We run robotics clubs for schools and need our own four-wheel robot car with ultrasonic obstacle sensing: it drives until it notices something ahead, backs off, turns and carries on. Pupils also send it commands wirelessly from a phone. I expect about 30 a year. We're an electronics-teaching workshop and one person puts everything together by hand, so there's no call for moulds or dies.

Each car lives in a tray 220 mm square and 110 mm deep, and should weigh under 650 g empty. It has to carry 200 g of pupils' bits, do at least 0.4 m/s on the flat, and turn on the spot with that load on a dry vinyl floor. Give it 15 mm of clearance for stray cables. It should notice a wall from a metre away. A club day needs three hours on a charge, reckoning on an average of 6 W at 5 V, then an overnight charge from an ordinary micro-USB phone lead.

We teach on Uno-pattern controllers, so keep that 68.6 x 53.3 mm outline and its 2.54 mm header rows, with room for a plug-in board on top. The 5 V should reach the car through a standard USB-A plug, so we can pull it and use a bench supply. I'd also like a small light that works with the drive switched off, for packing up in dark halls. Keep the wiring where pupils can see it. Indoor use only.

# The design

**1. Turning on the spot sets the torque**

At the limits the car weighs 0.65 + 0.2 = 0.85 kg, or 2.1 N a wheel. Steered front wheels need a servo and linkage and still can't turn on the spot, so I drive each side separately and let the tyres scrub.

With half a wheelbase a, half a track b and friction 1, each wheel needs N × r × a/√(a² + b²). A 166 mm track, 115 mm wheelbase and 65 mm tyres give 2.1 × 0.0325 × 57.5/101 = 0.039 N m. A square 166 mm layout needs 0.048 N m and is 231 mm long, too long for the tray.

The wheelbase can hardly shrink. The two motors on each side lie in line, tail to tail, and 3.7 mm remains between their capacitors.

**2. Four stock gear motors, and a bridge that wastes little voltage**

I buy 1:48 "TT" gear motors. On 6 V they stall at 1 A and 0.08 N m and idle at 0.16 A. A bipolar bridge loses 2 V or more, which leaves about 3.1 V, 0.52 A and 0.034 N m: too little. MOSFET bridges of 0.4 ohm leave 4.6 V after the leads, so 0.76 A and 0.08 × (0.76 − 0.16)/(1 − 0.16) = 0.057 N m. Each channel is rated 1.5 A.

Free speed is 160 rpm, or 0.54 m/s. A 50 mm wheel would leave only 25 − 11.25 = 13.75 mm under the gearbox; the 65 mm one leaves 21 mm.

**3. One deck, with the motors glued beneath**

The tyres rise above the deck, so it must fit the 140 mm between them. It is 130 mm wide, 165 mm long and 1.6 mm thick, in plain phenolic: on copper-clad sheet a pupil's battery could short and burn someone. A second deck would add a plate and pillars and carry nothing that the battery's top can't.

The gearboxes' mounting holes run parallel to the shaft, so screws would need brackets. I use hot-melt, with 29 x 18 mm of it on the gearbox's flat. With the loaded car, an estimated 0.76 kg, on two diagonal wheels, 3.7 N of weight acts 28 mm out and 3.7 N of scrub 45 mm down: 270 N mm on 29 × 18²/6 = 1,566 mm³, or 0.17 MPa. How long it bears that, warm, has to be tested before release. The price is that a motor has to be warmed off.

**4. Three cells, in a case that carries the controller**

Three hours at 6 W is 18 Wh. Two 2.2 Ah cells hold 16 Wh; three in parallel hold 24.4 Wh. They lie across the car in a case of 102 x 70 x 22.5 mm. A foam cushion, squeezed from 5 to 3.3 mm, holds them against the circuit board's rail.

Controller and case side by side take 123 of the deck's 130 mm, and the USB plug alone stands out 19 mm. So the controller sits on the case, on 2 mm foam and two pegs, with the motor shield plugged in above. That leaves 51 mm of deck in front for the payload.

A slide switch at the case's rear selects car, off or torch. The torch and the charging socket face rearward too. At the case's sides a tyre stands 35 mm away: it would hide about four fifths of a torch's mouth and leave room only for a charging lead with a short plug.

The torch is a bare 5 mm lamp behind a 6 mm hole. The 8 mm between the circuit board and the end cap's screw boss wouldn't take a 16 mm reflector. The charging plug's hood, at most 10.6 x 8.5 mm, enters an opening of 11.4 x 9.2 mm and so reaches the socket.

**5. The ranger plugs in at the front edge**

The two transducers look straight ahead, 34 mm above the floor. A servo-turned head would see more but adds a drive that the brief doesn't ask for. The board's header pushes up into a socket glued to the deck's edge, so a broken ranger pulls off downward.

**6. Wheels that one screw releases**

The tyres are bought, 65 x 26 mm. The rims are printed, with a socket on the shaft's flats and a 2.2 mm tapping screw into the shaft's end.

**7. Wiring in view**

- The USB-A plug feeds the shield's supply terminal. Four stalled motors and the logic draw 4 × 0.76 + 0.15 = 3.2 A; plug and socket are 5 A types.
- The front right motor's leads drop through one 4.5 mm hole and both rear pairs through another. The front left pair passes round the deck's edge, between the tyres.
- Each motor's strap holds its leads.
- The radio is glued to the case's right side and wired to the serial pins.

**Making thirty a year**

- Deck: routed and drilled from above; the lead holes are chamfered there.
- Rims, case sleeve and end cap: sintered PA12, then tumbled. This needs no mould and allows rails, pegs and bosses in one piece.
- Cell strips (nickel-plated steel), fish paper and foam pieces: laser cut and left flat.
- Four circuit boards: FR4, etched and assembled. The battery's is lacquered, since a stray wire's end could reach it through the 3 mm gap above the charging socket.
- Bought: gear motors, tyres, cells, radio, transducers, connectors and screws.

**Assembly**

1. Solder capacitors and leads to the motors, then glue them under the deck with the four shafts in a jig.
2. Fit tyres to rims, push the wheels on and drive their screws.
3. Weld the pack, solder it to its board, slide both into the sleeve from the left and screw on the end cap.
4. Glue the case to the deck and the radio to the case.
5. Tape down the controller and press in the shield.
6. Glue on the ranger's socket, plug in the ranger and finish the wiring.
7. Check polarity and try each wheel off the ground.

To change the cells, take off the rear left wheel, which blocks the pack's way out, and peel the front glue off the end cap.

**Check against the brief**

- Tray: met. 192 wide, 184 long, 96 mm high.
- Mass: estimated at 560 g; to be weighed.
- 200 g payload: to be tested. The 5 N above the deck, taken at mid-span, gives about 3 MPa. No side-load rating is known for the gearbox; on two diagonal wheels, scrub and weight bend the nylon shaft at its shoulder: 3.7 × (32.5 + 17.9) = 186 N mm on 10.4 mm³, or 18 MPa. Leads cross the payload space, so the load must sit around them.
- 0.4 m/s: met, with 0.54 m/s free. At 0.4 the wheels still push with 4 × 0.057 × (1 − 0.4/0.54)/0.0325 = 1.8 N, and rolling drag is well under 1 N.
- Loaded turn: to be tested. At 0.76 kg it needs 0.035 N m a wheel, against 0.057 at stall and 0.02 lasting, so turns must be short. There is no suspension; if two diagonal wheels carry everything they need 0.069 N m and stall at friction 1. Careful jigging and some flex in the deck help; how far has to be worked out, and if it's too little, one axle must pivot.
- Clearance: met, about 20 mm under the lowest leads.
- Wall at 1 m: to be tested. With a cone of about 30 degrees, the car's full width is covered only from 360 mm out, so near chair legs at the corners can be missed. The transducers also lead the tyres by 1 mm, with no bumper. A bumper switch across the full width must be added against both; the tray leaves 36 mm for it. The controller's program for backing off and turning isn't shown.
- Three hours: 24.4 × 0.9/6 = 3.7 h if the converter reaches 90 %; to be tested. Constant driving at rated torque draws about 8 W and falls short.
- Overnight charge: met for the ordinary lead; the time is to be tested. If the charger passes 0.8 A, 6.6 Ah takes over 8 hours. The plug's hood has 0.35 mm or more to spare all round in its opening and passes the motor leads by about 8 mm, and nothing stands behind it.
- Controller pattern: met for the outline and header rows. The motor shield takes the plug-in place, and its fit is to be tested. If pupils need a further board, which the buyer has yet to say, it takes stacking headers. The gap under the shield is 11.04 mm; the barrel jack is 11 mm high and all but touches, and the USB-B shell is 10.9 mm, so only ground copper may lie above it. A lower jack or taller sockets are needed.
- Wireless commands: to be tested. The radio uses Bluetooth's classic serial link, which not every phone offers. iPhones need a Bluetooth LE module instead, so I must ask which phones the clubs use.
- USB-A supply: to be tested. The plug has 16 mm to the tyre and needs 9 mm to come out, but pulling it pushes the board against the thin end cap, which a thumb has to hold until a stop for the board is added. Its leads are short, so a bench supply needs an extension lead.
- Light with the drive off: met. The lamp shines straight back, 60 mm above the floor. The deck's rear edge is 14 mm behind its tip and 13 mm lower, and the motor leads are 7 mm behind and 7 mm aside, so both lie about 45 degrees off its axis.
- Wiring in view: met above the deck for the leads between boards and motors. Under it they show only from low down or with the car upturned; whether that will do is an open question to the buyer.
- Thirty a year by hand, without moulds or dies: met.

design.py (build123d, millimetres) builds the pieces and their assembly, and ends with product, the parts list, where each made piece names the folder of its shop programs. Its other words: bodies: what moves as one, the first standing still; joins: how the copies of a body hold; joints: a tree, each at 0 in the pose drawn; holds_by: the pair that keeps a setting, or hand, or load; stops: copies that meet at the end of a range; rolls: how it runs on the floor; cables: drawn only; order: each copy with the way it comes from, and how far; show: about six seconds of the product at work; along: threaded on before the wire is fixed; yearly: how many are made in a year; spec: the ratings, loads, sizes and flows of such a product; drives: what moves each axis; tools: tool points with their payload. Part 1 of 2:

FILE: design.py
"""Four-wheel skid-steer robot car with an ultrasonic ranger. It drives toward -y; +x is its left."""
from functools import cache
from math import hypot

from build123d import *


UP = (Align.CENTER, Align.CENTER, Align.MIN)
DOWN = (Align.CENTER, Align.CENTER, Align.MAX)
PITCH = 2.54  # headers, chips and hole rows
PCB_T = 1.6
SUPPLY_D, LEAD_D, SIGNAL_D = 1.6, 1.1, 1  # wires of 20, 26 and 30 AWG
LEAD_IN = 0.3  # chamfer on bores, pegs and shaft ends
PLAY = 0.25  # between a printed face and what slides past it
PRESS = 0.04  # how far a plug spreads its spring contacts
TAPPING_D, TAPPING_L, TAPPING_HEAD, TAPPING_PILOT, TAPPING_HOLE = 2.2, 6.5, 4.2, 1.7, 2.6  # one kind of screw holds the wheels and the bank's end cap

# Chassis
WHEELBASE, TRACK, WHEEL_R = 115, 166, 32.5
DRIVE_X = 55  # from the car's middle to a gearbox's parting plane
CORNERS = {"front right": (-1, -1), "rear right": (-1, 1), "front left": (1, -1), "rear left": (1, 1)}
DECK_W, DECK_L, DECK_T, DECK_R = 130, 165, 1.6, 0.5
DECK_FRONT, DECK_Z = -72, 45
DECK_TOP = DECK_Z + DECK_T
DECK_HOLE, LEAD_HOLE, LEAD_CHAMFER = 1, 4.5, 0.3  # the chamfer takes the hole's sharp edge away from the leads
DECK_ROWS = [(-18, -68.5, 5), (-41, -47, 8), (-41, -37.5, 7), (-31, -33, 8)]  # first hole's x and y, number of holes
DECK_PAIRS, PAIR_STEP = [(-51, -50.5, 8), (-52, 21.5, 3)], 6.2  # likewise, with the number of pairs
DECK_ODD_HOLES = [(-15.5, -45.5), (-56.5, 23), (-42.5, 65)]
FRONT_LEAD_HOLE = (-13, -40.5)
REAR_LEAD_HOLE = (-10, 87)
SEAT_D = 2.3  # for the bank's pegs

# Wheel; z points outward from its middle plane
RIM_W, LIP_R, LIP_T, SEAT_R, BARREL_R = 25, 25.8, 1.3, 24.4, 23
BEAD_W, BEAD_RIB, TYRE_STRETCH = 2.6, 0.9, 0.75  # the beads are 3 % under their seats
LEDGE_R, LEDGE_Z, WEB = 21.3, 9.3, 1.4
SPOKES, SPOKE_ROOT, SPOKE_TIP, STAR_R = 5, 11, 5.5, 11
STAR_Z, STAR_BACK, SPOKE_RIB = 11, 3, 1.2
DISH_R, DISH_Z, CAP_Z = 7.8, 7, 10.5
DIMPLE_D, DIMPLE_R, DIMPLE_Z = 1.5, 16, 9.9  # one in each spoke
HUB_D, HUB_SOCKET, HUB_PLAY, HUB_FLOOR = 8.4, 8, 0.2, 2  # the socket takes the TT gear motor's shaft
HUB_BORE = 4.8  # a screw in the shaft's end holds the printed hub, where a moulded one grips by itself
COVE = 0.7  # in the corners between barrel and ledge
TYRE_W, TYRE_WALL, CROWN_DROP, TREAD_H = 26, 1.9, 1.4, 0.9
TREAD_BLOCKS, BLOCK_ANGLE = 30, 9
TREAD_ROWS = [(0.9, 3.5, 0), (4.9, 7.3, 0.7), (8.6, 12, 1.4)]  # from z, to z, degrees of lag; the same on both sides

# TT gear motor, as sold; z is the wheel's shaft, z = 0 the parting of the shells, +x the nose
BOX_NOSE, BOX_BACK, BOX_W, BOX_H, BOX_R, BOX_DRAFT = 11.3, -25.9, 22.5, 9.4, 4.5, 1
NECK_END, NECK_H = -37, 8.75
LUG_X, LUG_W, LUG_T = 14.3, 5.4, 1.4
MOUNT_D, MOUNT_HOLES = 3, [(-20.5, 8.75), (-20.5, -8.75)]  # TT gear motor pattern, M3
SCREW_D, SCREW_L, SCREW_SINK, SCREWS = 1.7, 14, 1, [(-22.9, 5.5), (-22.9, -5.5)]
BOX_PEG_X, BOX_PEG_D, BOX_PEG_L = -11, 4, 2
HOOK_X, HOOK_L, HOOK_W, HOOK_H = -29.8, 3.6, 4.4, 1.4
BEARING_D, BEARING_OUT, BEARING_PLAY = 8, 10, 0.15
SHAFT_D, SHAFT_FLAT, SHAFT_SHOULDER, SHAFT_END = 5.4, 3.7, 10.1, 18.4  # TT gear motor shaft
SHAFT_HOLE, SHAFT_HOLE_L = 1.8, 7  # for the wheel's screw

# Its size 130 motor and strap; the motor's z is its shaft
MOTOR_D, MOTOR_FLATS, MOTOR_L, MOTOR_CAP = 20.1, 15.1, 25, 5
MOTOR_REAR_D, MOTOR_REAR_H, TAG_X, TAG_L = 8, 2, 7.8, 3
CRIMP_W, CRIMP_L, CRIMP_DEPTH, MAGNET_STOP_Z = 3, 2, 0.7, -2.5  # tabs of the can that hold the cap, and punched stops for the magnets
STRAP_T, STRAP_W, STRAP_BAR, STRAP_RING = 1, 5.6, 2, 12

# Power bank; the origin is its middle. The sleeve is closed on the right; cells and board slide in from the left
BANK_L, BANK_W, BANK_H, BANK_WALL, BANK_EDGE = 102, 70, 22.5, 1.8, 1.5
BEVEL_L, BEVEL_H, BEVEL_BLEND, PANEL_BLEND = 10, 7, 8, 1  # the top front corner: blended along the sleeve, crisp on the side panels
BANK_ROUND, BANK_CORNER = 11, 3.5  # the bottom rear corner, and the other two
BANK_Y, BANK_GLUE = 30.5, 0.6
BANK_Z = DECK_TOP + BANK_GLUE + BANK_H / 2
BANK_SIDE, BANK_FLOOR = BANK_W / 2 - BANK_WALL, BANK_H / 2 - BANK_WALL
BANK_FEET, BANK_FOOT, BANK_PEG, BANK_PEG_L = [(-24, -30), (24, 16), (24, -30), (-24, 16)], 4, 1.9, 1.4  # as high as the glue; the first two have pegs
RIB_T, SPIGOT_L, BOSS_D, CAP_SCREWS = 1.2, 2.5, 4.8, [(-47.3, -7.5), (47.3, 7.5)]  # the screws' y and z
CELL_D, CELL_L, CELL_CAP, CELL_PITCH = 18.4, 65, 0.3, 18.6  # flat-top 18650 cells; the plus cap stands proud of the can
CELL_ROW, PACK_Y = (-CELL_PITCH, 0, CELL_PITCH), -18.1  # they lie across the car, plus to the right; the rear one bears on the board's front rail
CUSHION_L, CUSHION_W, CUSHION_T, CUSHION_R = 40, 6, 5, 1  # foam between the front cell and the sleeve
CUSHION_Y = (BANK_WALL - BANK_L / 2 + PACK_Y - CELL_PITCH - CELL_D / 2) / 2  # the middle of the gap that it fills
PACK_END = (CELL_L + CELL_CAP) / 2
RING_D, RING_HOLE = 18.2, 10  # fish paper between the cans' rims and the plus strip
STRIP_L, STRIP_W, STRIP_T, STRIP_TAB, STRIP_TAB_W = 48, 7, 0.3, 7, 3
POWER_X, POWER_Y, POWER_TOP, RAIL_LAP = (-22.5, 33), (11, 47.5), -3, 1  # the board runs in two rails
PLUS_PAD, MINUS_PAD, CELL_PAD_HOLE = (-19, 15.5), (16, 15.5), 1.4
THERMISTOR_AT, THERMISTOR_PINS, THERMISTOR_D, THERMISTOR_L = (-6, 16), 1.6, 2.4, 4  # its head bears on the rear cell
USB_AT, USB_Z, USB_SOCKET, USB_MOUTH = (21.8, 22), 3.8, (14, 13.1, 5.7), 13  # USB type A output: the middle of its pins, its axis over the board, its shell, and its mouth from the pins
USB_PLUG, USB_DEPTH, USB_SHELL, USB_HOOD = (12, 12, 4.5), 9, 0.3, (16, 15, 7.5)  # USB type A plug; length, width, height
USB_PINS, USB_LEGS = [(0, y) for y in (-3.5, -1, 1, 3.5)], [(2.71, -6.57), (2.71, 6.57)]  # plus first, ground last
MICRO_AT, MICRO_Z, MICRO_SOCKET, MICRO_HOLE = (8, 48.3), POWER_TOP + 1.25, (7.6, 5.5, 2.5), (11.4, 9.2)  # USB micro-B charging socket: the middle of its mouth, its axis, its shell, and the opening for the plug's hood
SWITCH_AT, SWITCH_H, SWITCH_LEVER, SWITCH_TRAVEL = (22, 45.2), 5, 2, 2  # car, off, torch
WINDOW_Y, WINDOW_W, WINDOW_H = 31.6, 2.4, 1.5  # the charge lamps shine through it
LAMP_AT, LAMP_Z, LAMP_PINS_Y, LAMP_HOLE = (-18, 40.2), 1.5, 35.8, 6  # the back of the torch lamp's flange, its axis, its pins, and the hole that it shines through

# Controller and shield: Arduino Uno outline, holes and header rows; x runs from the rear edge forward
UNO_L, UNO_W = 27 * PITCH, 21 * PITCH
UNO_OUTLINE = [(0, 0), (26 * PITCH, 0), (26 * PITCH, PITCH), (UNO_L, 2 * PITCH), (UNO_L, 15 * PITCH), (26 * PITCH, 16 * PITCH), (26 * PITCH, UNO_W - 1.5), (26 * PITCH - 1.5, UNO_W), (0, UNO_W)]
UNO_HOLE, UNO_HOLES = 3.2, [(6 * PITCH, 20 * PITCH), (26 * PITCH, 3 * PITCH), (5.5 * PITCH, PITCH), (26 * PITCH, 14 * PITCH)]
POWER_ROW, ANALOGUE_ROW, HIGH_ROW, LOW_ROW = (18 * PITCH, PITCH), (25 * PITCH, PITCH), (16.4 * PITCH, 20 * PITCH), (25 * PITCH, 20 * PITCH)  # each row's front pin
UNO_ROWS = [(POWER_ROW, 8), (LOW_ROW, 8), (HIGH_ROW, 10), (ANALOGUE_ROW, 6)]
SHIELD_ROWS = [(POWER_ROW, 6), (ANALOGUE_ROW, 6), (HIGH_ROW, 8), (LOW_ROW, 8)]
STACK_X, STACK_Y = -22.5, 51  # the boards' rear right corner
PAD_T, PAD_R, UNO_PEG = 2, 2, 2.7  # foam tape under the controller, and the bank's pegs in its two rear holes
PAD_OUTLINE = [(17, 5), (58, 5), (58, 10.5), (27.5, 10.5), (27.5, 22.5), (58, 22.5), (58, 48), (12, 48), (12, 30.5), (2, 30.5), (2, 11), (17, 11)]  # clear of the solder tails
PIN, PIN_HOLE, PIN_OUT, PIN_TAIL, SOCKET_H = 0.64, 1, 6, 3, 8.5
UNO_Z = BANK_Z + BANK_H / 2 + PAD_T
SHIELD_Z = UNO_Z + PCB_T + SOCKET_H + PITCH
DIP_ROWS, DIP_HOLE, DIP_SOCKET_H, DIP_H = 3 * PITCH, 0.8, 3.6, 3.4
PROCESSOR_AT, USB_B_AT, JACK_AT = (46.5, 16.5), (9, 39.4), (11.8, 7.2)
USB_B_PINS = [(0, -1.25, 0.92), (0, 1.25, 0.92), (-2, 1.25, 0.92), (-2, -1.25, 0.92), (-4.71, -6.02, 2.33), (-4.71, 6.02, 2.33)]
JACK_PINS = [(0, 0, 1, 3), (-6, 0, 1, 3), (-3, -4.7, 3, 1)]  # x, y and slot
SHIELD_CHIPS = [(18, 28), (35, 27), (52, 27.5)]  # rear bridge, shift register, front bridge
TERMINAL_PITCH, TERMINAL_FRONT, TERMINAL_BACK, TERMINAL_H, TERMINAL_HOLE = 5, 4, 3.6, 10, 1.3
TERMINALS = [((4, 20.9), -90, 5), ((64.6, 23.5), 90, 5), ((20, 4.5), 0, 2)]  # middle, turn, ways: rear motors, front motors, supply
JUMPER_AT = (32, 8)
WIRE_PADS = {"radio 5V": (38, 6), "ranger 5V": (40.5, 6), "radio ground": (58.5, 9.5), "ranger ground": (61, 9.5), "trigger": (58.5, 6), "echo": (61, 6), "transmit": (61, 47.5), "receive": (63.5, 47.5)}
LEAD_GLUE, SERIAL_GLUE = 1.8, 3.5  # heights of the beads
CAN_D, CAN_H, CAN_PITCH = 6.3, 7, 2.5
SHIELD_CANS = [(17, 13), (42, 11.5)]  # electrolytic capacitors
DISC_AT, DISC_D, DISC_T, DISC_TOP = (35, 39.8), 4.5, 2.4, 7.8  # the ceramic capacitor that stands above the chips
SERVO_HEADERS = [(4.6, 50.7), (4.6, 47)]
RESET_AT, RESET_W, RESET_BODY, RESET_H, RESET_D, RESET_TRAVEL = (6, 4.3), 6, 3.5, 5, 3.5, 0.25
RESET_SPAN, RESET_LEGS = 9, 4.5
GREEN_LAMP_AT = (27, 17.5)

# Ranger and radio
RANGER_L, RANGER_W, RANGER_Y, RANGER_Z = 45, 20, -77.4, 33.7
RANGER_HOLE, RANGER_HOLE_L, RANGER_HOLE_W = 1.8, 41, 16.4
SONAR_D, SONAR_H, SONAR_PITCH, SONAR_MOUTH, SONAR_PINS = 16, 12, 26, 13, 10
RANGER_PINS_Y, RANGER_PINS_Z, RANGER_SOCKET_Y = 8.2, -3.8, 10.3
RADIO_L, RADIO_W, RADIO_T, RADIO_Y, RADIO_Z, RADIO_GLUE = 34, 16, 1.2, 42, 58, 0.8


def row(first, count, step=PITCH):
    """Places along x, from the first one on."""
    return [(first[0] + k * step, first[1]) for k in range(count)]


def centred(count, step=PITCH):
    return row((-(count - 1) * step / 2, 0), count, step)


def moved(points, at, turn=0):
    return [tuple((Location((*at, 0), turn) * Pos(x, y)).position)[:2] for x, y in points]


def flatted(d, flats, plane=Plane.XY):
    """A circle with two flats that face y."""
    with BuildSketch(plane) as outline:
        Circle(d / 2)
        Rectangle(2 * d, flats, mode=Mode.INTERSECT)
    return outline.sketch


def turned(points):
    """A solid of revolution about z from its section's (r, z) corners."""
    with BuildPart() as solid:
        with BuildSketch(Plane.XZ):
            Polygon(*points, align=None)
        revolve(axis=Axis.Z)
    return solid.part


def peg(d, length):
    """A locating peg with its lead-in, on z = 0."""
    return turned([(0, 0), (d / 2, 0), (d / 2, length - LEAD_IN), (d / 2 - LEAD_IN, length), (0, length)])


def block(xs, ys, zs):
    """A rib, rail or opening between these bounds."""
    with BuildPart() as box:
        with Locations([tuple(sum(span) / 2 for span in (xs, ys, zs))]):
            Box(*[abs(b - a) for a, b in (xs, ys, zs)])
    return box.part


def about(middle, width):
    return middle - width / 2, middle + width / 2


def pan_head_screw(d, length, head, high):
    with BuildPart() as screw:
        add(turned([(0, -length), (0.2, -length), (d / 2, 0.8 * d - length), (d / 2, 0), (head / 2, 0), (head / 2, 0.6 * high), (head / 3, high), (0, high)]))
        with Locations(Pos(0, 0, high), Location((0, 0, high), 90)):
            Box(d, 0.4, high, mode=Mode.SUBTRACT)
    return screw.part


def make_tapping_screw():
    return pan_head_screw(TAPPING_D, TAPPING_L, TAPPING_HEAD, 1.8)


# ---------------------------------------------------------------- deck

DECK_SMALL_HOLES = [at for x, y, count in DECK_ROWS for at in row((x, y), count)] + DECK_ODD_HOLES
DECK_SMALL_HOLES += [at for x, y, count in DECK_PAIRS for pair in row((x, y), count, PAIR_STEP) for at in row(pair, 2)]
DECK_LEAD_HOLES = [FRONT_LEAD_HOLE, REAR_LEAD_HOLE]
BANK_SEATS = [(x, BANK_Y + y) for x, y in BANK_FEET[:2]]


def make_deck():
    with BuildPart() as deck:
        with BuildSketch():
            with Locations((0, DECK_FRONT + DECK_L / 2)):
                RectangleRounded(DECK_W, DECK_L, DECK_R)
        extrude(amount=DECK_T)
        with Locations(*DECK_SMALL_HOLES):
            Hole(DECK_HOLE / 2)
        with Locations(*DECK_LEAD_HOLES):
            Hole(LEAD_HOLE / 2)
        chamfer([e for e in deck.edges().filter_by(GeomType.CIRCLE).group_by(Axis.Z)[-1] if e.radius > DECK_HOLE], LEAD_CHAMFER)
        with Locations(*BANK_SEATS):
            Hole(SEAT_D / 2)
    return deck.part


# ---------------------------------------------------------------- wheel

HUB_SEAT = DRIVE_X + SHAFT_END - TRACK / 2  # where the shaft's end bears
HUB_END = HUB_SEAT - HUB_SOCKET
LIP_Z = RIM_W / 2 - LIP_T


def star(inset, z):
    """The five spokes and their middle, smaller by inset all round."""
    reach = BARREL_R + 0.4
    with BuildSketch(Plane.XY.offset(z)) as outline:
        Circle(STAR_R - inset)
        with PolarLocations(0, SPOKES):
            Polygon((DISH_R - 1, inset - SPOKE_ROOT / 2 + 0.5), (reach, inset - SPOKE_TIP / 2), (reach, SPOKE_TIP / 2 - inset), (DISH_R - 1, SPOKE_ROOT / 2 - inset - 0.5), align=None)
    return outline.sketch


def under_star(drop):
    """All that lies behind the spokes' sloping face."""
    return turned([(0, 0), (SEAT_R, 0), (SEAT_R, LEDGE_Z - 0.2 - drop), (DISH_R + 1.5, STAR_Z - drop), (0, STAR_Z - drop)])


def make_rim():
    half, rib = RIM_W / 2, LIP_Z - BEAD_W
    under, over = LEDGE_Z - WEB - 0.2, LEDGE_Z - 0.3
    with BuildPart() as channels:
        extrude(star(SPOKE_RIB, STAR_BACK - 1), amount=half)
        add(under_star(WEB), mode=Mode.INTERSECT)
    with BuildPart() as rim:
        extrude(star(0, half), amount=STAR_BACK - half)
        add(under_star(0), mode=Mode.INTERSECT)
        add(channels.part, mode=Mode.SUBTRACT)
        add(turned([(0, DISH_Z - WEB), (DISH_R + 0.4, DISH_Z - WEB), (DISH_R + WEB, STAR_Z - 0.5), (0, STAR_Z - 0.5)]))
        add(turned([(DISH_R - 0.8, STAR_BACK - 1), (DISH_R + 0.4, STAR_BACK - 1), (DISH_R + 0.4, DISH_Z - WEB), (DISH_R - 0.8, DISH_Z - WEB)]))
        add(turned([(0, DISH_Z), (DISH_R - 0.9, DISH_Z), (DISH_R, STAR_Z), (DISH_R, half), (0, half)]), mode=Mode.SUBTRACT)
        root = [(HUB_D / 2, DISH_Z - WEB - COVE), (HUB_D / 2 + COVE, DISH_Z - WEB), (HUB_D / 2, DISH_Z)]
        add(turned([(0, HUB_END), (HUB_D / 2, HUB_END), *root, (HUB_D / 2, CAP_Z - 0.6), (HUB_D / 2 - 0.6, CAP_Z), (0, CAP_Z)]))
        outside = [(LIP_R - 0.4, half), (LIP_R, half - 0.4), (LIP_R, LIP_Z), (SEAT_R, LIP_Z), (SEAT_R, rib), (SEAT_R + BEAD_RIB, rib - 0.1), (SEAT_R + BEAD_RIB, rib - 1), (SEAT_R, rib - 1.3)]
        inside = [(BARREL_R + 0.6, -half), (BARREL_R, 0.6 - half), (BARREL_R, under), (LEDGE_R, under), (LEDGE_R, over), (BARREL_R, over), (BARREL_R, half - 0.8), (BARREL_R + 0.8, half)]
        with BuildSketch(Plane.XZ) as barrel:
            Polygon(*outside, *[(r, -z) for r, z in reversed(outside)], *inside, align=None)
            fillet([v for v in barrel.vertices() if abs(v.X - BARREL_R) < 0.01 and under - 0.01 < v.Y < over + 0.01], COVE)
        revolve(axis=Axis.Z)
        extrude(flatted(SHAFT_D + HUB_PLAY, SHAFT_FLAT + HUB_PLAY, Plane.XY.offset(HUB_END)), amount=HUB_SOCKET, mode=Mode.SUBTRACT)
        chamfer(rim.faces().sort_by(Axis.Z)[0].inner_wires()[0].edges(), LEAD_IN)
        with Locations((0, 0, CAP_Z)):
            CounterBoreHole(TAPPING_HOLE / 2, HUB_BORE / 2, CAP_Z - HUB_SEAT - HUB_FLOOR)
        with PolarLocations(DIMPLE_R, SPOKES):
            with Locations((0, 0, DIMPLE_Z)):
                Cone(DIMPLE_D / 2 - 0.1, DIMPLE_D / 2 + 0.3, 1, align=UP, mode=Mode.SUBTRACT)
    return rim.part


def crown(z):
    """The tread's radius, z from its middle."""
    return WHEEL_R - CROWN_DROP * (z ** 2 - TREAD_ROWS[0][0] ** 2) / TREAD_ROWS[-1][1] ** 2


def tread_block(z0, z1):
    with BuildPart() as tread:
        with BuildSketch(Plane.XZ):
            sink = TREAD_H + 0.4
            Polygon((crown(z0) - sink, z0 - 0.1), (crown(z0), z0), (crown(z1), z1), (crown(z1) - sink, z1 + 0.1), align=None)
        revolve(axis=Axis.Z, revolution_arc=BLOCK_ANGLE)
    return tread.part


def make_tyre():
    half, heel, toe, bead = TYRE_W / 2, LIP_Z, LIP_Z - BEAD_W + 0.1, LIP_R + 0.1
    shoulder, under, bore = crown(half - 0.7) - TREAD_H, crown(0) - TREAD_H, SEAT_R - TYRE_STRETCH
    with BuildPart() as tyre:
        with BuildSketch(Plane.XZ):
            with BuildLine():
                for s in (1, -1):
                    Polyline((shoulder - TYRE_WALL + 0.2, s * (half - 2.6)), (bead + 1.5, s * (half - 2.4)), (bead + 0.3, s * toe), (bore, s * toe), (bore, s * heel), (bead, s * heel), (bead, s * (half - 0.7)))
                    ThreePointArc((bead, s * (half - 0.7)), ((bead + shoulder) / 2, s * half), (shoulder, s * (half - 0.7)))
                ThreePointArc((shoulder, half - 0.7), (under, 0), (shoulder, 0.7 - half))
                ThreePointArc((shoulder - TYRE_WALL + 0.2, half - 2.6), (under - TYRE_WALL, 0), (shoulder - TYRE_WALL + 0.2, 2.6 - half))
            make_face()
        revolve(axis=Axis.Z)
        blocks = [Rot(0, 0, lag - BLOCK_ANGLE / 2) * tread_block(*span) for z0, z1, lag in TREAD_ROWS for span in ((z0, z1), (-z1, -z0))]
        with PolarLocations(0, TREAD_BLOCKS):
            add(blocks)
    return tyre.part


# ---------------------------------------------------------------- gear motor, from outside

@cache
def gearbox_body():
    """One shell's box."""
    with BuildPart() as body:
        with BuildSketch() as outline:
            with Locations(((BOX_NOSE + BOX_BACK) / 2, 0)):
                Rectangle(BOX_NOSE - BOX_BACK, BOX_W)
            fillet(outline.vertices().group_by(Axis.X)[-1], BOX_R)
            fillet(outline.vertices().group_by(Axis.X)[0], 0.8)
        extrude(amount=BOX_H, taper=BOX_DRAFT)
        fillet(body.faces().sort_by(Axis.Z)[-1].edges(), 0.4)
    return body.part


@cache
def gearbox_shell():
    """What case and cover share: the motor's cradle, lug, hook and shaft bearing."""
    with BuildPart() as neck:
        with BuildSketch(Plane.YZ.offset(NECK_END)):
            add(flatted(BOX_W - 0.1, 2 * NECK_H))
            add(flatted(MOTOR_D + 0.1, MOTOR_FLATS + 0.1), mode=Mode.SUBTRACT)
        extrude(amount=BOX_BACK - NECK_END + 0.9)
        split(bisect_by=Plane.XY)
    with BuildPart() as shell:
        add(gearbox_body())
        add(neck.part)
        with BuildSketch():
            with Locations((LUG_X - 1, 0)):
                RectangleRounded(LUG_W + 2, LUG_W, 1.2)
        extrude(amount=LUG_T, taper=BOX_DRAFT)
        with BuildSketch(Plane.XZ):
            Polygon((HOOK_X, NECK_H - 0.2), (HOOK_X, NECK_H + HOOK_H), (HOOK_X - HOOK_L / 3, NECK_H + HOOK_H), (HOOK_X - HOOK_L, NECK_H + 0.3), (HOOK_X - HOOK_L, NECK_H - 0.2), align=None)
        extrude(amount=HOOK_W / 2, both=True)
        Cylinder(BEARING_D / 2, BEARING_OUT, align=UP)
        Hole((SHAFT_D + BEARING_PLAY) / 2)
        with Locations((LUG_X, 0), *MOUNT_HOLES):
            Hole(MOUNT_D / 2)
        with Locations(*SCREWS):
            Hole(SCREW_D / 2)
    return shell.part


def make_gearbox_case():
    with BuildPart() as case:
        add(gearbox_shell())
        with Locations((BOX_PEG_X, 0)):
            Cylinder(BOX_PEG_D / 2, BEARING_OUT, align=UP)  # boss of the gears' pin
    return case.part


def make_gearbox_cover():
    with BuildPart() as cover:
        add(gearbox_shell())
        with Locations((BOX_PEG_X, 0, BOX_H)):
            add(peg(BOX_PEG_D, BOX_PEG_L))
        with Locations(*[(x, y, BOX_H - SCREW_SINK) for x, y in SCREWS]):
            Cylinder(SCREW_D + 0.05, SCREW_SINK, align=UP, mode=Mode.SUBTRACT)
    return cover.part


def make_shell_screw():
    return pan_head_screw(SCREW_D, SCREW_L, 3.2, 1.4)


def make_output_shaft():
    with BuildPart() as shaft:
        extrude(flatted(SHAFT_D, SHAFT_FLAT), amount=SHAFT_END, both=True)
        chamfer(shaft.faces().filter_by(Axis.Z).edges(), LEAD_IN)
        Cylinder(SHAFT_D / 2, 2 * SHAFT_SHOULDER)
        with Locations((0, 0, SHAFT_END), (0, 0, SHAFT_HOLE_L - SHAFT_END)):
            Cylinder(SHAFT_HOLE / 2, SHAFT_HOLE_L, align=DOWN, mode=Mode.SUBTRACT)
    return shaft.part


def make_motor_can():
    with BuildPart() as can:
        extrude(flatted(MOTOR_D, MOTOR_FLATS), amount=MOTOR_CAP - MOTOR_L)
        fillet(can.faces().sort_by(Axis.Z)[-1].edges(), 0.9)
        with Locations(*[(s * MOTOR_D / 2, 0, z) for s in (-1, 1) for z in (MAGNET_STOP_Z, MOTOR_CAP - MOTOR_L + CRIMP_L / 2)]):
            Box(2 * CRIMP_DEPTH, CRIMP_W, CRIMP_L, mode=Mode.SUBTRACT)
    return can.part


def make_motor_end_cap():
    with BuildPart() as cap:
        extrude(flatted(MOTOR_D, MOTOR_FLATS, Plane.XY.offset(-MOTOR_L)), amount=MOTOR_CAP)
        fillet(cap.faces().sort_by(Axis.Z)[0].edges(), 0.8)
        with Locations((0, 0, -MOTOR_L)):
            Cylinder(MOTOR_REAR_D / 2, MOTOR_REAR_H, align=DOWN)
            with Locations((-MOTOR_D / 2, 0), (MOTOR_D / 2, 0)):
                Box(2 * CRIMP_DEPTH, CRIMP_W, MOTOR_CAP, align=UP, mode=Mode.SUBTRACT)
    return cap.part


def make_motor_tag():
    with BuildPart() as blade:
        Box(0.4, 2.2, TAG_L, align=DOWN)
    return blade.part


def make_motor_capacitor():
    lead, z, y = 0.5, -MOTOR_L - TAG_L - 0.25, 5.2
    with BuildPart() as capacitor:
        with Locations((0, y, z - 0.6)):
            Cylinder(2.4, 1.8)
        fillet(capacitor.edges().filter_by(GeomType.CIRCLE), 0.6)
        for s in (-1, 1):
            with BuildSketch(Plane.XY.offset(z - lead / 2)):
                Polygon((s * 1.2, y - lead), (s * (TAG_X + 0.6), -1), (s * (TAG_X + 0.6), lead - 0.9), (s * 1.2, y + 0.1), align=None)
            extrude(amount=lead)
    return capacitor.part


STRAP_BACK = BOX_BACK - MOTOR_L
STRAP_END = HOOK_X + STRAP_BAR
STRAP_EYE = HOOK_L + 0.8, HOOK_W + 0.4


def make_motor_strap():
    loop, bend = STRAP_EYE[1] + 2 * STRAP_BAR, 1.2
    with BuildPart() as outline:
        with BuildSketch(Plane.XY.offset(-BOX_W / 2)) as plan:
            with Locations((STRAP_END, 0)):
                RectangleRounded(STRAP_EYE[0] + 2 * STRAP_BAR, loop, 1.5, align=(Align.MAX, Align.CENTER))
            with Locations((HOOK_X, 0)):
                Rectangle(HOOK_X - STRAP_BACK + 2 * STRAP_T, STRAP_W, align=(Align.MAX, Align.CENTER))
                Rectangle(*STRAP_EYE, align=(Align.MAX, Align.CENTER), mode=Mode.SUBTRACT)
        extrude(amount=BOX_W)
    with BuildPart() as strap:
        with BuildSketch(Plane.XZ) as band:
            with Locations((STRAP_BACK - STRAP_T, 0)):
                RectangleRounded(2 * MOTOR_L, 2 * (NECK_H + STRAP_T), bend + STRAP_T, align=(Align.MIN, Align.CENTER))
            with Locations((STRAP_BACK, 0)):
                RectangleRounded(2 * MOTOR_L, 2 * NECK_H, bend, align=(Align.MIN, Align.CENTER), mode=Mode.SUBTRACT)
        extrude(amount=loop, both=True)
        add(outline.part, mode=Mode.INTERSECT)
        with Locations(Location((STRAP_BACK - STRAP_T / 2, 0, 0), (0, 90, 0))):
            Cylinder(STRAP_RING / 2, STRAP_T)
            Cylinder(MOTOR_REAR_D / 2 + 0.1, STRAP_T, mode=Mode.SUBTRACT)
    return strap.part


# ---------------------------------------------------------------- power bank

def bank_profile(inset, x, blend=BEVEL_BLEND):
    """The sleeve's section at x, smaller by inset all round."""
    y, z = BANK_L / 2, BANK_H / 2
    corners = {(-y, -z): BANK_CORNER, (y, -z): BANK_ROUND, (y, z): BANK_CORNER, (BEVEL_L - y, z): blend, (-y, z - BEVEL_H): blend}
    with BuildSketch(Plane.YZ.offset(x)) as profile:
        Polygon(*corners, align=None)
        if inset:
            offset(amount=-inset, kind=Kind.INTERSECTION)
        for corner, radius in corners.items():
            fillet(profile.vertices().sort_by_distance((*corner, 0))[0], radius - inset)
    return profile.sketch


@cache
def bank_body():
    """The whole case as a solid: a chamfer leads from the sleeve to each flat side panel."""
    shoulder = BANK_W / 2 - BANK_EDGE
    with BuildPart() as body:
        extrude(bank_profile(0, 0), amount=shoulder, both=True)
        for s in (-1, 1):
            loft([bank_profile(0, s * shoulder), bank_profile(BANK_EDGE, s * BANK_W / 2, PANEL_BLEND + BANK_EDGE)], ruled=True)
    return body.part


MOUTH_PLANE = Plane.YZ.offset(BANK_SIDE)  # where the end cap meets the sleeve
POWER_UNDER, SWITCH_Z = POWER_TOP - PCB_T, POWER_TOP + SWITCH_H / 2
RAIL_FRONT, RAIL_REAR = POWER_Y[0] + RAIL_LAP, POWER_Y[1] - RAIL_LAP
SLOT_X, SLOT_H = about(SWITCH_AT[0], SWITCH_LEVER + 2 * SWITCH_TRAVEL + 0.8), SWITCH_LEVER + 0.8  # for the switch's lever
PORT_X = about(MICRO_AT[0], MICRO_HOLE[0])  # for the charging plug's hood


def make_bank_sleeve():
    through = (-BANK_SIDE, BANK_SIDE)
    stop, lip, rib = POWER_X[0] - PLAY, POWER_TOP + PLAY + 1, (RAIL_FRONT - RAIL_LAP - PLAY - RIB_T, RAIL_FRONT)
    with BuildPart() as fittings:
        add(block((stop - RIB_T, BANK_SIDE), rib, (-BANK_H, lip)))
        add(block((stop - RIB_T, BANK_SIDE), (RAIL_REAR, BANK_L), (-BANK_H, POWER_TOP - 0.5)))  # also stops the board when the charging plug is pulled
        add(block((stop - RIB_T, PORT_X[0]), (RAIL_REAR, BANK_L), (POWER_UNDER, lip)))
        add(block((stop, BANK_W), (POWER_Y[0] - PLAY, POWER_Y[1] + PLAY), (POWER_UNDER, POWER_TOP + PLAY)), mode=Mode.SUBTRACT)
        add(block(through, (RAIL_FRONT - RIB_T, RAIL_FRONT), (BANK_FLOOR - 4, BANK_H)))  # stiffens the top under the controller
        with BuildSketch(MOUTH_PLANE):
            with Locations(*CAP_SCREWS):
                Circle(BOSS_D / 2)
        extrude(amount=-2 * BANK_SIDE)
        extrude(bank_profile(BANK_WALL / 2, 0), amount=BANK_SIDE, both=True, mode=Mode.INTERSECT)
    with BuildPart() as sleeve:
        add(bank_body())
        split(bisect_by=MOUTH_PLANE, keep=Keep.BOTTOM)
        extrude(bank_profile(BANK_WALL, 0), amount=BANK_SIDE, both=True, mode=Mode.SUBTRACT)
        add(fittings.part)
        with Locations(Location((LAMP_AT[0], RAIL_REAR, LAMP_Z), (-90, 0, 0))):
            Cylinder(LAMP_HOLE / 2, BANK_L, align=UP, mode=Mode.SUBTRACT)
        add(block(PORT_X, (POWER_Y[1] + PLAY, BANK_L), about(MICRO_Z, MICRO_HOLE[1])), mode=Mode.SUBTRACT)
        with BuildSketch(MOUTH_PLANE):
            with Locations(*CAP_SCREWS):
                Circle(TAPPING_PILOT / 2)
        extrude(amount=-TAPPING_L, mode=Mode.SUBTRACT)
        add(block((SLOT_X[0], BANK_W), (RAIL_REAR, BANK_L), about(SWITCH_Z, SLOT_H)), mode=Mode.SUBTRACT)
        with Locations(*[Location((x, y, -BANK_H / 2), (180, 0, 0)) for x, y in BANK_FEET]):
            Cylinder(BANK_FOOT / 2, BANK_GLUE, align=UP)
        with Locations(*[Location((x, y, -BANK_H / 2), (180, 0, 0)) for x, y in BANK_FEET[:2]]):
            add(peg(BANK_PEG, BANK_GLUE + BANK_PEG_L))
        with Locations(*[(x, y, BANK_H / 2) for x, y in moved(UNO_HOLES[::2], (STACK_X, STACK_Y - BANK_Y), -90)]):
            add(peg(UNO_PEG, PAD_T + PCB_T + LEAD_IN))
    return sleeve.part


def make_bank_end_cap():
    """The left side panel with the output's port. Two lips locate it in the sleeve, and a tongue closes the lever's slot."""
    with BuildPart() as lips:
        extrude(bank_profile(BANK_WALL + PLAY, BANK_SIDE), amount=-SPIGOT_L)
        extrude(bank_profile(BANK_WALL + PLAY + RIB_T, BANK_SIDE), amount=-SPIGOT_L, mode=Mode.SUBTRACT)
        add(block((0, BANK_W), (RAIL_FRONT + PLAY, CAP_SCREWS[1][0] - BOSS_D / 2 - PLAY), (-BANK_H, BANK_H)), mode=Mode.INTERSECT)
        chamfer(lips.edges().group_by(Axis.X)[0], LEAD_IN)
    with BuildPart() as tongue:
        add(block((SLOT_X[1], BANK_SIDE), (BANK_L / 2 - BANK_WALL, BANK_L), about(SWITCH_Z, SLOT_H - 2 * PLAY)))
        add(bank_body(), mode=Mode.INTERSECT)
    with BuildPart() as cap:
        add(bank_body())
        split(bisect_by=MOUTH_PLANE, keep=Keep.TOP)
        add([lips.part, tongue.part])
        with BuildSketch(MOUTH_PLANE):
            with Locations(*CAP_SCREWS):
                Circle(TAPPING_HOLE / 2)
            with Locations((USB_AT[1], POWER_TOP + USB_Z)):
                RectangleRounded(USB_SOCKET[1] + 3 * PLAY, USB_SOCKET[2] + 3 * PLAY, 0.5)
            with Locations((WINDOW_Y, POWER_TOP + WINDOW_H / 2)):
                SlotOverall(WINDOW_W, WINDOW_H)
        extrude(amount=BANK_WALL, mode=Mode.SUBTRACT)
    return cap.part


def lamp(d, high):
    """A leaded LED's dome and flange, on z = 0."""
    with BuildPart() as dome:
        Cylinder(d / 2, high - d / 2, align=UP)
        with Locations((0, 0, high - d / 2)):
            Sphere(d / 2)
        split(bisect_by=Plane.XY)
        Cylinder(d / 2 + 0.4, 1, align=UP)
    return dome.part


def make_torch_lamp():
    reach, drop = LAMP_AT[1] - LAMP_PINS_Y, LAMP_Z + 1.2 - POWER_UNDER
    with BuildPart() as led:
        with Locations(Rot(0, -90, 0)):
            add(lamp(5, 8.6))
        with Locations((0, -PITCH / 2), (0, PITCH / 2)):
            Box(reach + 0.25, 0.5, 0.5, align=(Align.MIN, Align.CENTER, Align.CENTER))
            with Locations((reach, 0)):
                Box(0.5, 0.5, drop, align=DOWN)
    return led.part


def make_thermistor():
    tip = PACK_Y + CELL_PITCH + CELL_D / 2 - THERMISTOR_AT[1]
    with BuildPart() as bead:
        with Locations(Location((0, tip, 0), (-90, 0, 0))):
            Cylinder(THERMISTOR_D / 2, THERMISTOR_L, align=UP)
        fillet(bead.edges().filter_by(GeomType.CIRCLE), 0.2)
        with Locations(*[(x, 0.175) for x, _ in centred(2, THERMISTOR_PINS)]):
            Box(0.35, -tip - THERMISTOR_L / 2, 0.35, align=(Align.CENTER, Align.MAX, Align.CENTER))
            Box(0.35, 0.35, 1 - POWER_UNDER, align=(Align.CENTER, Align.MAX, Align.MAX))
    return bead.part


def make_cell():
    r, cap = CELL_D / 2, 4
    return turned([(0, 0), (r - 0.4, 0), (r, 0.5), (r, CELL_L - 0.5), (r - 0.4, CELL_L), (cap, CELL_L), (cap, CELL_L + CELL_CAP), (0, CELL_L + CELL_CAP)])


def make_cell_insulator():
    with BuildPart() as paper:
        with BuildSketch():
            SlotOverall(2 * CELL_PITCH + RING_D, RING_D)
            with Locations(*[(x, 0) for x in CELL_ROW]):
                Circle(RING_HOLE / 2, mode=Mode.SUBTRACT)
        extrude(amount=CELL_CAP)
    return paper.part


def make_cell_cushion():
    """As cut. Squeezed in the sleeve, it holds the cells against the rail."""
    with BuildPart() as cushion:
        with BuildSketch():
            RectangleRounded(CUSHION_L, CUSHION_W, CUSHION_R)
        extrude(amount=CUSHION_T)
    return cushion.part


STRIP_SIDE = [(-STRIP_L / 2, -STRIP_W / 2), (STRIP_L / 2, -STRIP_W / 2), (STRIP_L / 2, -STRIP_TAB_W / 2), (STRIP_L / 2 + STRIP_TAB, -STRIP_TAB_W / 2)]
STRIP_OUTLINE = STRIP_SIDE + [(x, -y) for x, y in reversed(STRIP_SIDE)]
STRIP_SLOT = 7, 1  # a slot at each cell leads the welding current through the can


def make_cell_strip():
    with BuildPart() as strip:
        with BuildSketch():
            Polygon(*STRIP_OUTLINE, align=None)
            with Locations(*[(x, 0) for x in CELL_ROW]):
                SlotOverall(*STRIP_SLOT, mode=Mode.SUBTRACT)
        extrude(amount=STRIP_T)
    return strip.part


# ---------------------------------------------------------------- boards

def bare_board(outline, thickness, holes):
    with BuildPart() as board:
        with BuildSketch():
            Polygon(*outline, align=None)
            for d, places in holes:
                with Locations(*places):
                    Circle(d / 2, mode=Mode.SUBTRACT)
        extrude(amount=thickness)
    return board.part


def header_pins(rows):
    return [at for front, count in rows for at in row(front, count, -PITCH)]


def dip_pins(count):
    """The pins of a chip that lies along y, pin 1 at -x, +y."""
    side = [(-DIP_ROWS / 2, -x) for x, _ in centred(count // 2)]
    return side + [(-x, -y) for x, y in side]


POWER_OUTLINE = [(POWER_X[0], POWER_Y[0]), (POWER_X[1], POWER_Y[0]), (POWER_X[1], POWER_Y[1]), (POWER_X[0], POWER_Y[1])]
RANGER_OUTLINE = [(sx * RANGER_L / 2, sy * RANGER_W / 2) for sx, sy in ((-1, -1), (1, -1), (1, 1), (-1, 1))]
RANGER_HOLES = [(sx * RANGER_HOLE_L / 2, sy * RANGER_HOLE_W / 2) for sx in (-1, 1) for sy in (-1, 1)]
SONARS = centred(2, SONAR_PITCH)
SWITCH_PINS = moved(centred(4, 2), SWITCH_AT)
SERVO_PINS = [pin for at in SERVO_HEADERS for pin in moved(centred(3), at)]


def make_power_board():
    return bare_board(POWER_OUTLINE, PCB_T, [
        (0.95, moved(USB_PINS, USB_AT)),
        (2.3, moved(USB_LEGS, USB_AT)),
        (0.7, moved(centred(2, THERMISTOR_PINS), THERMISTOR_AT)),
        (0.9, moved(centred(2), (LAMP_AT[0], LAMP_PINS_Y)) + SWITCH_PINS)])


def make_controller_board():
    return bare_board(UNO_OUTLINE, PCB_T, [
        (UNO_HOLE, UNO_HOLES),
        (PIN_HOLE, header_pins(UNO_ROWS)),
        (DIP_HOLE, moved(dip_pins(28), PROCESSOR_AT, -90)),
        (1, moved([pin[:2] for pin in JACK_PINS], JACK_AT)),
        *[(d, moved([(x, y)], USB_B_AT)) for x, y, d in USB_B_PINS]])


def make_shield_board():
    return bare_board(UNO_OUTLINE, PCB_T, [
        (UNO_HOLE, UNO_HOLES[:2]),
        (PIN_HOLE, header_pins(SHIELD_ROWS) + moved(centred(2), JUMPER_AT) + SERVO_PINS),
        (DIP_HOLE, [pin for at in SHIELD_CHIPS for pin in moved(dip_pins(16), at)] + [pin for at in (*SHIELD_CANS, DISC_AT) for pin in moved(centred(2, CAN_PITCH), at)]),
        (0.9, moved(centred(2), GREEN_LAMP_AT)),
        (TERMINAL_HOLE, [pin for at, turn, ways in TERMINALS for pin in moved(centred(ways, TERMINAL_PITCH), at, turn)])])


def make_ranger_board():
    return bare_board(RANGER_OUTLINE, PCB_T, [
        (RANGER_HOLE, RANGER_HOLES),
        (PIN_HOLE, moved(centred(4), (0, RANGER_PINS_Y)) + [pin for at in SONARS for pin in moved(centred(2, SONAR_PINS), at, 90)])])


def make_mounting_pad():
    with BuildPart() as pad:
        with BuildSketch() as outline:
            Polygon(*PAD_OUTLINE, align=None)
            fillet(outline.vertices(), PAD_R)
        extrude(amount=PAD_T)
    return pad.part


# ---------------------------------------------------------------- bought parts on the boards; z = 0 is the board's face

def make_socket(ways):
    with BuildPart() as socket:
        Box(ways * PITCH, PITCH - 0.04, SOCKET_H, align=UP)
        with Locations(*centred(ways)):
            Box(0.6, 0.3, PIN_TAIL, align=DOWN)
            with Locations((0, 0, SOCKET_H)):
                Box(PIN, PIN - PRESS, PIN_OUT + 0.5, align=DOWN, mode=Mode.SUBTRACT)
    return socket.part


def make_header(ways):
    with BuildPart() as header:
        with BuildSketch():
            with Locations(*centred(ways)):
                RectangleRounded(PITCH + 0.04, PITCH, 0.5)
        extrude(amount=PITCH)
        with Locations(*[(x, y, -PIN_TAIL) for x, y in centred(ways)]):
            Box(PIN, PIN, PIN_TAIL + PITCH + PIN_OUT, align=UP)
    return header.part


def make_jumper():
    with BuildPart() as jumper:
        Box(2 * PITCH, PITCH, PIN_OUT + 0.5, align=UP)
        with Locations(*centred(2)):
            Box(PIN, PIN - PRESS, PIN_OUT + 0.5, align=UP, mode=Mode.SUBTRACT)
        with Locations((0, 0, PIN_OUT + 0.5)):
            Box(2 * PITCH - 1, PITCH - 1, 1, align=DOWN, mode=Mode.SUBTRACT)
    return jumper.part


def make_chip_socket(pins):
    with BuildPart() as socket:
        Box(DIP_ROWS + PITCH, pins / 2 * PITCH, DIP_SOCKET_H, align=UP)
        with Locations((0, 0, DIP_SOCKET_H)):
            Box(DIP_ROWS - 3, pins / 2 * PITCH - 4, 1.5, align=DOWN, mode=Mode.SUBTRACT)
        with Locations(*dip_pins(pins)):
            Box(0.25, 0.5, PIN_TAIL, align=DOWN)
            with Locations((0, 0, DIP_SOCKET_H)):
                Box(0.25, 0.5 - PRESS, 3, align=DOWN, mode=Mode.SUBTRACT)
    return socket.part


def make_chip_body(pins):
    length = pins / 2 * PITCH - 1
    with BuildPart() as body:
        with Locations((0, 0, DIP_SOCKET_H + 0.3)):
            Box(DIP_ROWS - 1.2, length, DIP_H, align=UP)
        chamfer(body.faces().sort_by(Axis.Z)[-1].edges(), 0.3)
        with Locations((0, length / 2, DIP_SOCKET_H + 0.3 + DIP_H)):
            Cylinder(0.9, 1.2, mode=Mode.SUBTRACT)  # marks pin 1
    return body.part


def make_chip_legs(pins):
    with BuildPart() as legs:
        with Locations(*[(x, y, DIP_SOCKET_H) for x, y in dip_pins(pins)]):
            Box(0.25, 0.5, 2.8, align=DOWN)
        with Locations(*[(x - 0.2375 * x / abs(x), y, DIP_SOCKET_H) for x, y in dip_pins(pins)]):
            Box(0.725, 1.4, 2.1, align=UP)
    return legs.part


def make_terminal_housing(ways):
    with BuildPart() as housing:
        with BuildSketch(Plane.YZ):
            Polygon((-TERMINAL_FRONT, 0), (-TERMINAL_FRONT, 6.4), (1.4 - TERMINAL_FRONT, TERMINAL_H), (TERMINAL_BACK - 0.4, TERMINAL_H), (TERMINAL_BACK, 6.4), (TERMINAL_BACK, 0), align=None)
        extrude(amount=ways * TERMINAL_PITCH / 2, both=True)
        with Locations(*centred(ways, TERMINAL_PITCH)):
            with Locations((0, -TERMINAL_FRONT, 1.2)):
                Box(3.6, TERMINAL_FRONT + 2.4, 4.6, align=(Align.CENTER, Align.MIN, Align.MIN), mode=Mode.SUBTRACT)
            with Locations((0, 0, 5)):
                Cylinder(1.75, TERMINAL_H, align=UP, mode=Mode.SUBTRACT)
            Cylinder(0.5, 4, mode=Mode.SUBTRACT)
    return housing.part


def make_terminal_clamp():
    with BuildPart() as clamp:
        with Locations((0, -0.6, 1.2)):
            Box(3.6, 6, 4.6, align=UP)
        with Locations((0, -1, 1.8)):
            Box(2.6, 6, 2.8, align=UP, mode=Mode.SUBTRACT)
        with Locations((0, 0, 1.2)):
            Cylinder(0.5, PIN_TAIL + 1.2, align=DOWN)
        with Locations((0, 0, 5.8)):
            Cylinder(1.65, 3, align=UP)  # screw head
        with Locations((0, 0, 8.8)):
            Box(3.4, 0.6, 1.4, mode=Mode.SUBTRACT)
    return clamp.part


def make_capacitor_sleeve():
    with BuildPart() as sleeve:
        Cylinder(CAN_D / 2, CAN_H, align=UP)
        fillet(sleeve.edges().filter_by(GeomType.CIRCLE), 0.5)
        with Locations((0, 0, CAN_H)):
            Cylinder(CAN_D / 2 - 0.9, 0.5, align=DOWN, mode=Mode.SUBTRACT)
        with Locations(*centred(2, CAN_PITCH)):
            Cylinder(0.25, PIN_TAIL, align=DOWN)
    return sleeve.part


def make_capacitor_top():
    with BuildPart() as top:
        with Locations((0, 0, CAN_H - 0.5)):
            Cylinder(CAN_D / 2 - 0.9, 0.4, align=UP)
    return top.part


def make_disc_capacitor():
    middle = DISC_TOP - DISC_D / 2
    with BuildPart() as disc:
        with Locations(Location((0, 0, middle), (90, 0, 0))):
            Cylinder(DISC_D / 2, DISC_T)
        fillet(disc.edges().filter_by(GeomType.CIRCLE), 0.9)
        with Locations(*[(x, y, middle) for x, y in centred(2, CAN_PITCH)]):
            Cylinder(0.5, DISC_D / 2 + 1, align=DOWN)  # the coat runs down its leads
            Cylinder(0.25, middle + PIN_TAIL, align=DOWN)
    return disc.part


def make_reset_switch():
    side, foot = RESET_W / 2, RESET_SPAN / 2
    leg = [(side - 0.3, 1), (side - 0.3, 1.3), (side + 0.7, 1.3), (side + 0.7, 0.3), (foot, 0.3), (foot, 0), (side + 0.4, 0), (side + 0.4, 1)]
    with BuildPart() as body:
        Box(RESET_W, RESET_W, RESET_BODY - 0.4, align=UP)
        Box(RESET_W - 0.3, RESET_W - 0.3, RESET_BODY, align=UP)  # steel cover
        with GridLocations(RESET_LEGS, RESET_LEGS, 2, 2):
            Cylinder(0.4, RESET_BODY + 0.2, align=UP)  # the pegs that rivet it on
        with Locations((0, 0, RESET_BODY)):
            Cylinder(RESET_D / 2 + 0.1, 2.6, mode=Mode.SUBTRACT)
        for y, _ in centred(2, RESET_LEGS):
            with BuildSketch(Plane.XZ.offset(y)):
                Polygon(*leg, align=None)
                mirror(about=Plane.YZ)
            extrude(amount=0.35, both=True)
    return body.part


def make_reset_button():
    with BuildPart() as button:
        with Locations((0, 0, RESET_H)):
            Cylinder(RESET_D / 2, RESET_H - RESET_BODY + 0.8, align=DOWN)
        chamfer(button.faces().sort_by(Axis.Z)[-1].edges(), 0.15)
    return button.part


def make_green_lamp():
    with BuildPart() as led:
        with Locations((0, 0, 1.5)):
            add(lamp(3, 5.2))
            with Locations(*centred(2)):
                Box(0.5, 0.5, PIN_TAIL + 1.5, align=DOWN)
    return led.part


def make_usb_b_socket():  # USB type B
    with BuildPart() as socket:
        with Locations((-7, 0)):
            Box(16.2, 12, 10.9, align=UP)
        with BuildSketch(Plane.YZ.offset(-15.1)) as mouth:
            with Locations((0, 5.6)):
                Rectangle(8.45, 7.8)
            chamfer(mouth.vertices().group_by(Axis.Y)[-1], 1.4)
            with Locations((0, 5.6)):
                Rectangle(5.6, 3.2, mode=Mode.SUBTRACT)
        extrude(amount=9, mode=Mode.SUBTRACT)
        for x, y, d in USB_B_PINS:
            with Locations((x, y)):
                Cylinder(d / 2 - 0.15, PIN_TAIL, align=DOWN)
    return socket.part


def make_barrel_jack():  # 5.5 x 2.1 mm
    axis = Plane((-13.7, 0, 6.5), z_dir=(1, 0, 0))
    with BuildPart() as jack:
        with Locations((-13.7, 0)):
            Box(3.4, 9, 11, align=(Align.MIN, Align.CENTER, Align.MIN))
            Box(14, 8.6, 6.5, align=(Align.MIN, Align.CENTER, Align.MIN))
        with Locations(axis):
            Cylinder(4.2, 13.6, align=UP)
            Cylinder(3.15, 9.5, align=UP, mode=Mode.SUBTRACT)
            with Locations((0, 0, 1.5)):
                Cylinder(1, 8, align=UP)
        with Locations(*[(x, y, 2) for x, y, _, _ in JACK_PINS]):
            Cylinder(0.42, PIN_TAIL + 2, align=DOWN)
    return jack.part

# The USB output: x = 0 is the socket's row of pins, z = 0 the plug's axis, and the plug comes from +x
USB_TIP, USB_HOOD_X = USB_MOUTH - USB_DEPTH, USB_MOUTH - USB_DEPTH + USB_PLUG[0]
USB_INSIDE, USB_TONGUE, USB_BLADE = (USB_PLUG[1] - 2 * USB_SHELL, USB_PLUG[2] - 2 * USB_SHELL), (11.1, 1.8), (1, 0.2)  # widths and heights
USB_CUP = USB_HOOD_X + 8  # where the leads are soldered on


def usb_bar(x0, x1, width, height, z=0):
    return block((x0, x1), about(0, width), about(z, height))


def make_output_socket():
    """The shell, with its legs and the spring fingers that grip the plug."""
    length, width, height = USB_SOCKET
    with BuildPart() as shell:
        add(usb_bar(USB_MOUTH - length, USB_MOUTH, width, height))
        add(usb_bar(USB_MOUTH - length, USB_MOUTH, width - 2 * USB_SHELL, height - 2 * USB_SHELL), mode=Mode.SUBTRACT)
        add([usb_bar(USB_TIP + 3, USB_MOUTH - 2, *size) for size in ((width, 2), (7, height))])
        add(usb_bar(USB_TIP, USB_MOUTH, USB_PLUG[1] - PRESS, USB_PLUG[2] - PRESS), mode=Mode.SUBTRACT)
        add(block((USB_MOUTH - length, 1), about(0, width - 2 * USB_SHELL), (0, -height)), mode=Mode.SUBTRACT)  # the contacts' tails leave here
        for x, y in USB_LEGS:
            wall = about(y * (width - USB_SHELL) / 2 / abs(y), USB_SHELL)
            add([block(about(x, 3.4), wall, (0, -USB_Z)), block(about(x, 1.6), wall, (0, -USB_Z - PIN_TAIL))])
    return shell.part


def make_output_insert():
    length, width, height = USB_SOCKET
    with BuildPart() as insert:
        add(usb_bar(USB_MOUTH - length, USB_TIP, width - 2 * USB_SHELL, height - 2 * USB_SHELL))
        add(usb_bar(USB_TIP, USB_MOUTH - 0.5, *USB_TONGUE, USB_BLADE[1] + USB_TONGUE[1] / 2 - 0.1))
        with Locations(*USB_PINS):
            add(make_output_contact(), mode=Mode.SUBTRACT)
    return insert.part


def make_output_contact():
    with BuildPart() as contact:
        add(usb_bar(-0.15, USB_MOUTH - 2, *USB_BLADE, USB_BLADE[1] / 2))
        add(block(about(0, 0.3), about(0, 0.7), (0, -USB_Z - PIN_TAIL)))
    return contact.part


def make_supply_plug():
    """The insert, and the hood that covers the solder tails and grips the leads."""
    with BuildPart() as plug:
        add(usb_bar(USB_HOOD_X, USB_HOOD_X + USB_HOOD[0], *USB_HOOD[1:]))
        fillet(plug.edges().filter_by(Axis.X), 2)
        chamfer(plug.faces().sort_by(Axis.X)[-1].edges(), 1)
        add(usb_bar(USB_TIP, USB_HOOD_X, USB_INSIDE[0], USB_INSIDE[1] / 2 - 0.1, -USB_INSIDE[1] / 4 - 0.05))
        with Locations(*USB_PINS):
            add(make_supply_pin(), mode=Mode.SUBTRACT)
        with BuildSketch(Plane.YZ.offset(USB_CUP)):
            with Locations(*[(y, 0) for _, y in USB_PINS[::3]]):
                Circle(SUPPLY_D / 2)
        extrude(amount=USB_HOOD[0], mode=Mode.SUBTRACT)
    return plug.part


def make_supply_plug_shell():
    with BuildPart() as shell:
        add(usb_bar(USB_TIP, USB_HOOD_X, *USB_PLUG[1:]))
        add(usb_bar(USB_TIP, USB_HOOD_X, *USB_INSIDE), mode=Mode.SUBTRACT)
    return shell.part


def make_supply_pin():
    with BuildPart() as pin:
        add(usb_bar(USB_TIP + 1, USB_CUP, *USB_BLADE, PRESS - USB_BLADE[1] / 2))
    return pin.part


def make_charging_socket():
    """y = 0 is its mouth."""
    width, length, height = MICRO_SOCKET
    with BuildPart() as socket:
        add(block(about(0, width), (-length, 0), (0, height)))
        add(block(about(0, width - 0.6), (0.5 - length, 0), (0.3, height - 0.3)), mode=Mode.SUBTRACT)
        add(block(about(0, 3.7), (-length, -0.6), about(height / 2 + 0.3, 0.6)))  # tongue
    return socket.part


def make_power_switch():
    with BuildPart() as switch:
        Box(10.6, 4.4, SWITCH_H, align=UP)
        with Locations((0, 2.2, SWITCH_H / 2)):
            Box(SWITCH_LEVER + 2 * SWITCH_TRAVEL, 5, SWITCH_LEVER + 0.1, mode=Mode.SUBTRACT)
        with Locations(*centred(4, 2)):
            Box(0.6, 0.3, PCB_T + 1, align=DOWN)
    return switch.part


def make_power_slider():
    with BuildPart() as slider:
        with Locations((0, -0.25, SWITCH_H / 2)):
            Box(SWITCH_LEVER, BANK_L / 2 + 2.25 - SWITCH_AT[1], SWITCH_LEVER, align=(Align.CENTER, Align.MIN, Align.CENTER))
    return slider.part


def make_transducer_can():
    r, mouth = SONAR_D / 2, SONAR_MOUTH / 2
    with BuildPart() as can:
        Cylinder(r, SONAR_H, align=UP)
        fillet(can.edges().filter_by(GeomType.CIRCLE), 0.6)
        add(turned([(0, 2), (r - 0.5, 2), (r - 0.5, SONAR_H - 0.6), (mouth, SONAR_H - 0.6), (mouth, SONAR_H), (0, SONAR_H)]), mode=Mode.SUBTRACT)
        with Locations(*moved(centred(2, SONAR_PINS), (0, 0), 90)):
            Cylinder(0.4, PIN_TAIL, align=DOWN)
    return can.part


def make_transducer_mesh():
    r, z = SONAR_D / 2 - 0.5, SONAR_H - 0.6
    with BuildPart() as mesh:
        add(turned([(r - 0.5, 2), (r, 2), (r, z), (0, z), (0, z - 0.3), (r - 0.5, z - 0.3)]))
        with BuildSketch(Plane.XY.offset(z)):
            with Locations(*[(x, y) for x, _ in centred(9, 1.3) for y, _ in centred(9, 1.3) if hypot(x, y) < r - 1.7]):
                Rectangle(0.7, 0.7)
        extrude(amount=-0.3, mode=Mode.SUBTRACT)
    return mesh.part


def make_transducer_element():  # piezo disc on its seat, with rod and cone
    return turned([(0, 2), (2.5, 2), (2.5, 3), (4.2, 3), (4.2, 3.6), (0.5, 3.6), (0.5, 4.2), (3.6, 6), (3.4, 6.2), (0, 4.5)])


def make_header_bar(ways):
    with BuildPart() as bar:
        Box(ways * PITCH, PITCH, PITCH, align=DOWN)
        with Locations(*centred(ways)):
            Box(PIN, PIN - PRESS, PITCH, align=DOWN, mode=Mode.SUBTRACT)
    return bar.part


def make_servo_pin():
    with BuildPart() as pin:
        with Locations((0, 0, -PIN_TAIL)):
            Box(PIN, PIN, PIN_TAIL + PITCH + PIN_OUT, align=UP)
    return pin.part


def make_ranger_header_pin():
    with BuildPart() as pin:
        with Locations((0, 0, RANGER_PINS_Z)):
            Box(PIN, PIN, PIN_TAIL - RANGER_PINS_Z, align=UP)
            with Locations((0, -PIN / 2)):
                Box(PIN, RANGER_SOCKET_Y - RANGER_PINS_Y + PIN_OUT + 0.5 + PIN / 2, PIN, align=(Align.CENTER, Align.MIN, Align.CENTER))
    return pin.part


def make_radio_board():
    with BuildPart() as board:
        Box(RADIO_L, RADIO_W, RADIO_T, align=UP)
        with Locations((-3, 0, RADIO_T)):
            Box(27, 13, 0.9, align=UP)
            with Locations((8.5, 0, 0.9), (0, 0, 0.9)):
                Box(6, 8, 1, align=UP)  # radio chip and its memory
    return board.part


def make_radio_header():
    with BuildPart() as header:
        with Locations((RADIO_L / 2, 0, RADIO_T)):
            Box(PITCH, 6 * PITCH, PITCH, align=(Align.MAX, Align.CENTER, Align.MIN))
        with Locations(*[(x, y, RADIO_T + PITCH / 2) for x, y in moved(centred(6), (RADIO_L / 2, 0), 90)]):
            Box(PIN_OUT, PIN, PIN, align=(Align.MIN, Align.CENTER, Align.CENTER))
    return header.part
